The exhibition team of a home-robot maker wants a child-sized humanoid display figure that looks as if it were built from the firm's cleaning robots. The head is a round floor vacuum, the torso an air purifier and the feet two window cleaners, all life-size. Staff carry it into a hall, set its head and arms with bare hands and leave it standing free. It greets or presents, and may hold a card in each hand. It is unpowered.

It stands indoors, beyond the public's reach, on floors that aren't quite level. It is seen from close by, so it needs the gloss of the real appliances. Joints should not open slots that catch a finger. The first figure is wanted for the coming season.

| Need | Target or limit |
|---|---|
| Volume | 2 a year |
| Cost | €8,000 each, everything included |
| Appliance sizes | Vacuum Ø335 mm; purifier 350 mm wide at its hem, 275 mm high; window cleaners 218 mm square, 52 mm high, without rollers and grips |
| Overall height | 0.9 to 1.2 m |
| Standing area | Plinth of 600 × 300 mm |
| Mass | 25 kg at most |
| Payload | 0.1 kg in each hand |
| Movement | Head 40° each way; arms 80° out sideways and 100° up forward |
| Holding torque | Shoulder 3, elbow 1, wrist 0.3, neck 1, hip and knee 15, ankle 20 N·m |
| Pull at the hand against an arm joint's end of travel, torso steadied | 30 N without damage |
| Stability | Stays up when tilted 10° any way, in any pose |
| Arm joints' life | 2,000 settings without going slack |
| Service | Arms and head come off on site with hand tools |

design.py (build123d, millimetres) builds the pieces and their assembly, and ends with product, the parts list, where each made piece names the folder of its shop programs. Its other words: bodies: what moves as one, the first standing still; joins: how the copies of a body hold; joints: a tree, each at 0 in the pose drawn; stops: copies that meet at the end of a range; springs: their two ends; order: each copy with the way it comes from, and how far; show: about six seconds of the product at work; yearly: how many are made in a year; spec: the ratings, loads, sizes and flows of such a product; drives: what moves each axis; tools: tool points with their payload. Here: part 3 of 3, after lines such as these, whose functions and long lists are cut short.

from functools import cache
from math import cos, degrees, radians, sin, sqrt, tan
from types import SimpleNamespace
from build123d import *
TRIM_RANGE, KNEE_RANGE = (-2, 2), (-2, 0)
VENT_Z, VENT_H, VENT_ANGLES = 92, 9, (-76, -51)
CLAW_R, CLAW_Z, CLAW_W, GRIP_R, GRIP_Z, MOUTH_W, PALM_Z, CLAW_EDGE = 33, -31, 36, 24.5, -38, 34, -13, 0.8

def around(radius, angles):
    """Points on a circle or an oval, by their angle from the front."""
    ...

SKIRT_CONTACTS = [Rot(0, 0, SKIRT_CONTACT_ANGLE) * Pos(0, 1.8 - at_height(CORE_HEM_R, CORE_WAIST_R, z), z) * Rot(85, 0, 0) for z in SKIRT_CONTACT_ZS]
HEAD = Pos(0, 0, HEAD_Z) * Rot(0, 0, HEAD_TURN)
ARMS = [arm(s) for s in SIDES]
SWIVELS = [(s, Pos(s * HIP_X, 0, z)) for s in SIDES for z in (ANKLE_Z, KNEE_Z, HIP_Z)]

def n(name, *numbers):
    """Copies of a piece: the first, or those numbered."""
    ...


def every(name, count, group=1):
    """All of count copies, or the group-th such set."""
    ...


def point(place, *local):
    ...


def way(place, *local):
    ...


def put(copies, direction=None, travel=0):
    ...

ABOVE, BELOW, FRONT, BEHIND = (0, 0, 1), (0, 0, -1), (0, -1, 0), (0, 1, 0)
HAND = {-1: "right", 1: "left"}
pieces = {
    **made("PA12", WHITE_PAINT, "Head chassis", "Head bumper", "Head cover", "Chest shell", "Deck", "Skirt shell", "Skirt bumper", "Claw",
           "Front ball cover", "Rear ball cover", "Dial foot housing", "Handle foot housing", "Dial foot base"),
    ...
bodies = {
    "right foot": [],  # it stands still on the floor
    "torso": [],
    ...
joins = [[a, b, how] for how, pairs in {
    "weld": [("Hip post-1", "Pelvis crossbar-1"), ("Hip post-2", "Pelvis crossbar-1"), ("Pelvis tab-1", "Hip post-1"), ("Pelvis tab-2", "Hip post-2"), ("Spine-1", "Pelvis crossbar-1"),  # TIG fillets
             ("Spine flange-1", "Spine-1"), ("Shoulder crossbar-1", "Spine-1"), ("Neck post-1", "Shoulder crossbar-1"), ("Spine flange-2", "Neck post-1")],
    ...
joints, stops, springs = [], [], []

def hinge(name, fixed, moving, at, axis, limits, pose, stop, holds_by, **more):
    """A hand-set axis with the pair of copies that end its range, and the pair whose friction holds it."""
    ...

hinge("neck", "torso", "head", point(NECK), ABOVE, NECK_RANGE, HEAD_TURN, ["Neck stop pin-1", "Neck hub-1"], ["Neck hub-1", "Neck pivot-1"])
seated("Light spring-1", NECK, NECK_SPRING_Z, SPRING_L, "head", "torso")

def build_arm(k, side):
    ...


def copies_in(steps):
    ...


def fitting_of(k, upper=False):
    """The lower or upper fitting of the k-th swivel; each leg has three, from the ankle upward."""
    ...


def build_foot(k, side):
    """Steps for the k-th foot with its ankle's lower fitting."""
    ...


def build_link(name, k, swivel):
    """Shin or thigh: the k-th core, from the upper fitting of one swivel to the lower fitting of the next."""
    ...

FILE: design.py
def clamp_swivel(name, k, side, above, below, limits):
    """Bolts the k-th swivel and closes its ball cover."""
    lower, upper, at = fitting_of(k), fitting_of(k, upper=True), point(SWIVELS[k - 1][1])
    outer, inner = (above, below) if side > 0 else (below, above)
    bodies[outer] += n("Bolt washer", k)
    bodies[inner] += n("Clamp bolt", k) + n("Clamp nut", k)
    bodies[below] += n("Friction washer", k)
    bodies[above] += n("Front ball cover", k) + n("Rear ball cover", k) + every("Cover screw", 2, k)
    joins.extend([[f"Spacer collar-{k}", upper, "glue"], [f"Front ball cover-{k}", upper, "clamp"], [f"Rear ball cover-{k}", upper, "clamp"]])
    # The figure is posed standing: the same clamp of both legs is slackened, the body leant by hand, and both are tightened; a slack ankle lets its foot settle flat.
    # One swivel alone goes through its range only with a foot off the floor.
    hinge(name, *((above, below) if side > 0 else (below, above)), at, (-side, 0, 0), limits, 0, [lower, upper], [f"Friction washer-{k}", upper], lifted=True)
    return [put(n("Clamp nut", k), (-side, 0, 0), 30), put(n("Bolt washer", k), (side, 0, 0), 30), put(n("Clamp bolt", k), (side, 0, 0), 160),
            put(n("Front ball cover", k), FRONT, 160), put(n("Rear ball cover", k), BEHIND, 160), put(every("Cover screw", 2, k), BEHIND, 160)]


def build_hip_post(k):
    fitting = fitting_of(3 * k, upper=True)
    joins.append([fitting, f"Hip post-{k}", "weld"])
    return {"group": f"hip post {k}", "steps": [put(n("Hip post", k)), put([fitting], BELOW, 40), put(n("Pelvis tab", k), ABOVE, 60)]}


def build_leg(k, side):
    hand, ankle, knee, hip = HAND[side], 3 * k - 2, 3 * k - 1, 3 * k
    foot, shin, thigh = (f"{hand} {link}" for link in ("foot", "shin", "thigh"))
    groups = [*build_foot(k, side), *build_link(shin, 2 * k - 1, ankle), *build_link(thigh, 2 * k, knee)]
    ankle_steps = clamp_swivel(f"{hand} ankle", ankle, side, shin, foot, TRIM_RANGE)
    knee_steps = clamp_swivel(f"{hand} knee", knee, side, thigh, shin, KNEE_RANGE)
    hip_steps = clamp_swivel(f"{hand} hip", hip, side, "torso", thigh, TRIM_RANGE)
    joins.append([f"Spacer collar-{hip}", f"Hip sleeve-{k}", "glue"])
    wing_first = [[6, 0, 0], [0, 0, 60]]
    ankle_washer, knee_washer, hip_washer = (put(n("Friction washer", swivel), (1, 0, 0), 40) for swivel in (ankle, knee, hip))
    return groups + [
        {"group": f"{hand} leg", "steps": [put([f"@{foot}"]), ankle_washer, {"put": [f"@{shin}"], "path": wing_first}, *ankle_steps,
                                           knee_washer, {"put": [f"@{thigh}"], "path": wing_first}, *knee_steps, hip_washer]},
        {"group": f"{hand} hip sleeve", "steps": [put(n("Hip sleeve", k)), put(n("Spacer collar", hip), BELOW, 20)]},
        put([f"@{hand} hip sleeve"], BELOW, 90), {"put": [f"@{hand} leg"], "path": [[-6, 0, 0], [0, 300, 0]]}, *hip_steps,
    ]


head_front = way(HEAD, 0, -1, 0)
order = [
    build_hip_post(1), build_hip_post(2),
    {"group": "frame", "steps": [put(n("Pelvis crossbar")), put(["@hip post 1"], BELOW, 20), put(["@hip post 2"], BELOW, 20), put(n("Spine"), ABOVE, 20), put(n("Spine flange", 1), ABOVE, 100),
                                 put(n("Shoulder crossbar"), ABOVE, 20), put(n("Neck post"), ABOVE, 20), put(n("Spine flange", 2), ABOVE, 80)]},
    put(["@frame"]), put(n("Pelvis plate"), BELOW, 100), put(every("Tab screw", 4), BELOW, 60),
    *build_leg(1, -1), *build_leg(2, 1),
    {"group": "skirt shell", "steps": [put(n("Skirt shell")), put(n("Rear hem trim"), BELOW, 20)]},
    {"group": "skirt bumper", "steps": [put(n("Skirt bumper")), put(n("Front hem trim"), BELOW, 20), put(n("Waist window"), FRONT, 100), put(n("Contact", 1, 2), way(SKIRT_CONTACTS[0], 0, 0, 1), 20)]},
    put(["@skirt shell"], ABOVE, 330), put(["@skirt bumper"], FRONT, 120),
    {"put": n("Skirt screw", 1, 2, 3), "path": [[0, 0, -40], [0, -200, 0]]}, {"put": n("Skirt screw", 4, 5, 6, 7), "path": [[0, 0, -40], [0, 200, 0]]},
    {"put": n("Waist bulkhead"), "path": [[0, 0, 10], [0, -280, 0]]}, put(every("Bulkhead screw", 4), ABOVE, 60),
    {"group": "chest", "steps": [put(n("Chest shell")), put(n("Chest vent"), [*around(1, [sum(VENT_ANGLES) / 2])[0], 0], 60), put(n("Deck ring"), ABOVE, 20)]},
    put(["@chest"], ABOVE, 200), put(every("Waist screw", 4), ABOVE, 200),
    *build_arm(1, -1), *build_arm(2, 1),
    put(n("Top bulkhead"), ABOVE, 70), put(every("Chest screw", 4), ABOVE, 70), put(n("Deck"), ABOVE, 70), put(every("Deck screw", 4), ABOVE, 70),
    {"group": "neck pivot", "steps": [put(n("Neck pivot")), put(n("Neck stop pin"), ABOVE, 30)]},
    put(["@neck pivot"], ABOVE, 40), put(n("Neck set screw"), BEHIND, 30), put(n("Neck column"), ABOVE, 140),
    {"group": "head plate", "steps": [put(n("Head plate")), put(every("Clinch nut", 3), BELOW, 10), put(n("Neck hub"), BELOW, 10), put(every("Hub screw", 3), ABOVE, 20)]},
    put(["@head plate"], ABOVE, 80), *[put([c], ABOVE, 70) for c in ("Neck washer-1", "Light spring-1", "Neck washer-2", "Neck screw-1")],
    {"group": "head bumper", "steps": [put(n("Head bumper")), put(n("Bumper strip"), head_front, 70), put(n("Contact", 3, 4), head_front, 20)]},
    {"group": "head cover", "steps": [put(n("Head cover")), put(n("Head window"), head_front, 200), put(n("Turret"), ABOVE, 20), put(every("Cover magnet", 3), ABOVE, 20)]},
    {"group": "head lid", "steps": [put(n("Head lid")), put(every("Lid magnet", 3), BELOW, 10)]},
    {"group": "head", "steps": [put(n("Head chassis")), put(["@head bumper"], ABOVE, 60), put(every("Bumper screw", 4), BELOW, 30),
                                put(every("Head spacer", 3), ABOVE, 60), put(["@head cover"], ABOVE, 30), put(every("Housing screw", 6), BELOW, 70)]},
    put(["@head"], ABOVE, 60), put(every("Head screw", 3), ABOVE, 90), put(["@head lid"], ABOVE, 30),
]
bodies["torso"] = [c for c in copies_in(order) if not any(c in copies for name, copies in bodies.items() if name != "torso")]


def both_legs(**angles):
    return {f"{hand} {name}": angle for hand in HAND.values() for name, angle in angles.items()}


REST = {j["name"]: 0 for j in joints}
show = [
    {"move": {"neck": -30, "right lift": 55, "right twist": -110, "right bend": 35, "right wrist": 60}, "seconds": 1.3},
    {"move": {"right bend": -5, "right wrist": -70}, "seconds": 0.7},
    {"move": {"neck": 48, "right lift": 10, "right twist": -30, "right swing": 55, "left swing": 95, "left lift": 25, "left twist": -60, "left bend": 45, "left wrist": 80}, "seconds": 1.3},
    {"move": {"neck": 10, "left swing": 90, "right swing": 90, "left bend": -30, "right bend": -45, **both_legs(ankle=TRIM_RANGE[1], hip=TRIM_RANGE[1])}, "seconds": 1},
    {"move": {"left swing": -44, "right swing": -44, "left lift": 0, "right lift": 0, **both_legs(ankle=TRIM_RANGE[0], knee=KNEE_RANGE[0], hip=TRIM_RANGE[0])}, "seconds": 1.2},
    {"move": REST, "seconds": 1},
]

product = {
    "name": "Hand-posed humanoid display figure",
    "yearly": 2,
    "pieces": pieces, "bodies": bodies, "joins": joins, "joints": joints, "stops": stops, "springs": springs, "order": order, "show": show,
    "drives": [],  # it has no supply, motor or cable: every axis is set by hand and held by sprung friction
    "tools": [{"on": f"Claw-{k}", "at": point(a.hand, 0, 0, GRIP_Z), "payload_kg": 0.1} for k, a in enumerate(ARMS, 1)],
    "spec": {
        "grams": 16000,
        "loads": [{"joint": f"{hand} {name}", "newton_metres": torque} for hand in HAND.values()
                  for name, torque in (("swing", 3), ("lift", 3), ("twist", 1), ("bend", 1), ("wrist", 0.3), ("hip", 15), ("knee", 15), ("ankle", 20))] + [{"joint": "neck", "newton_metres": 1}],
    },
}
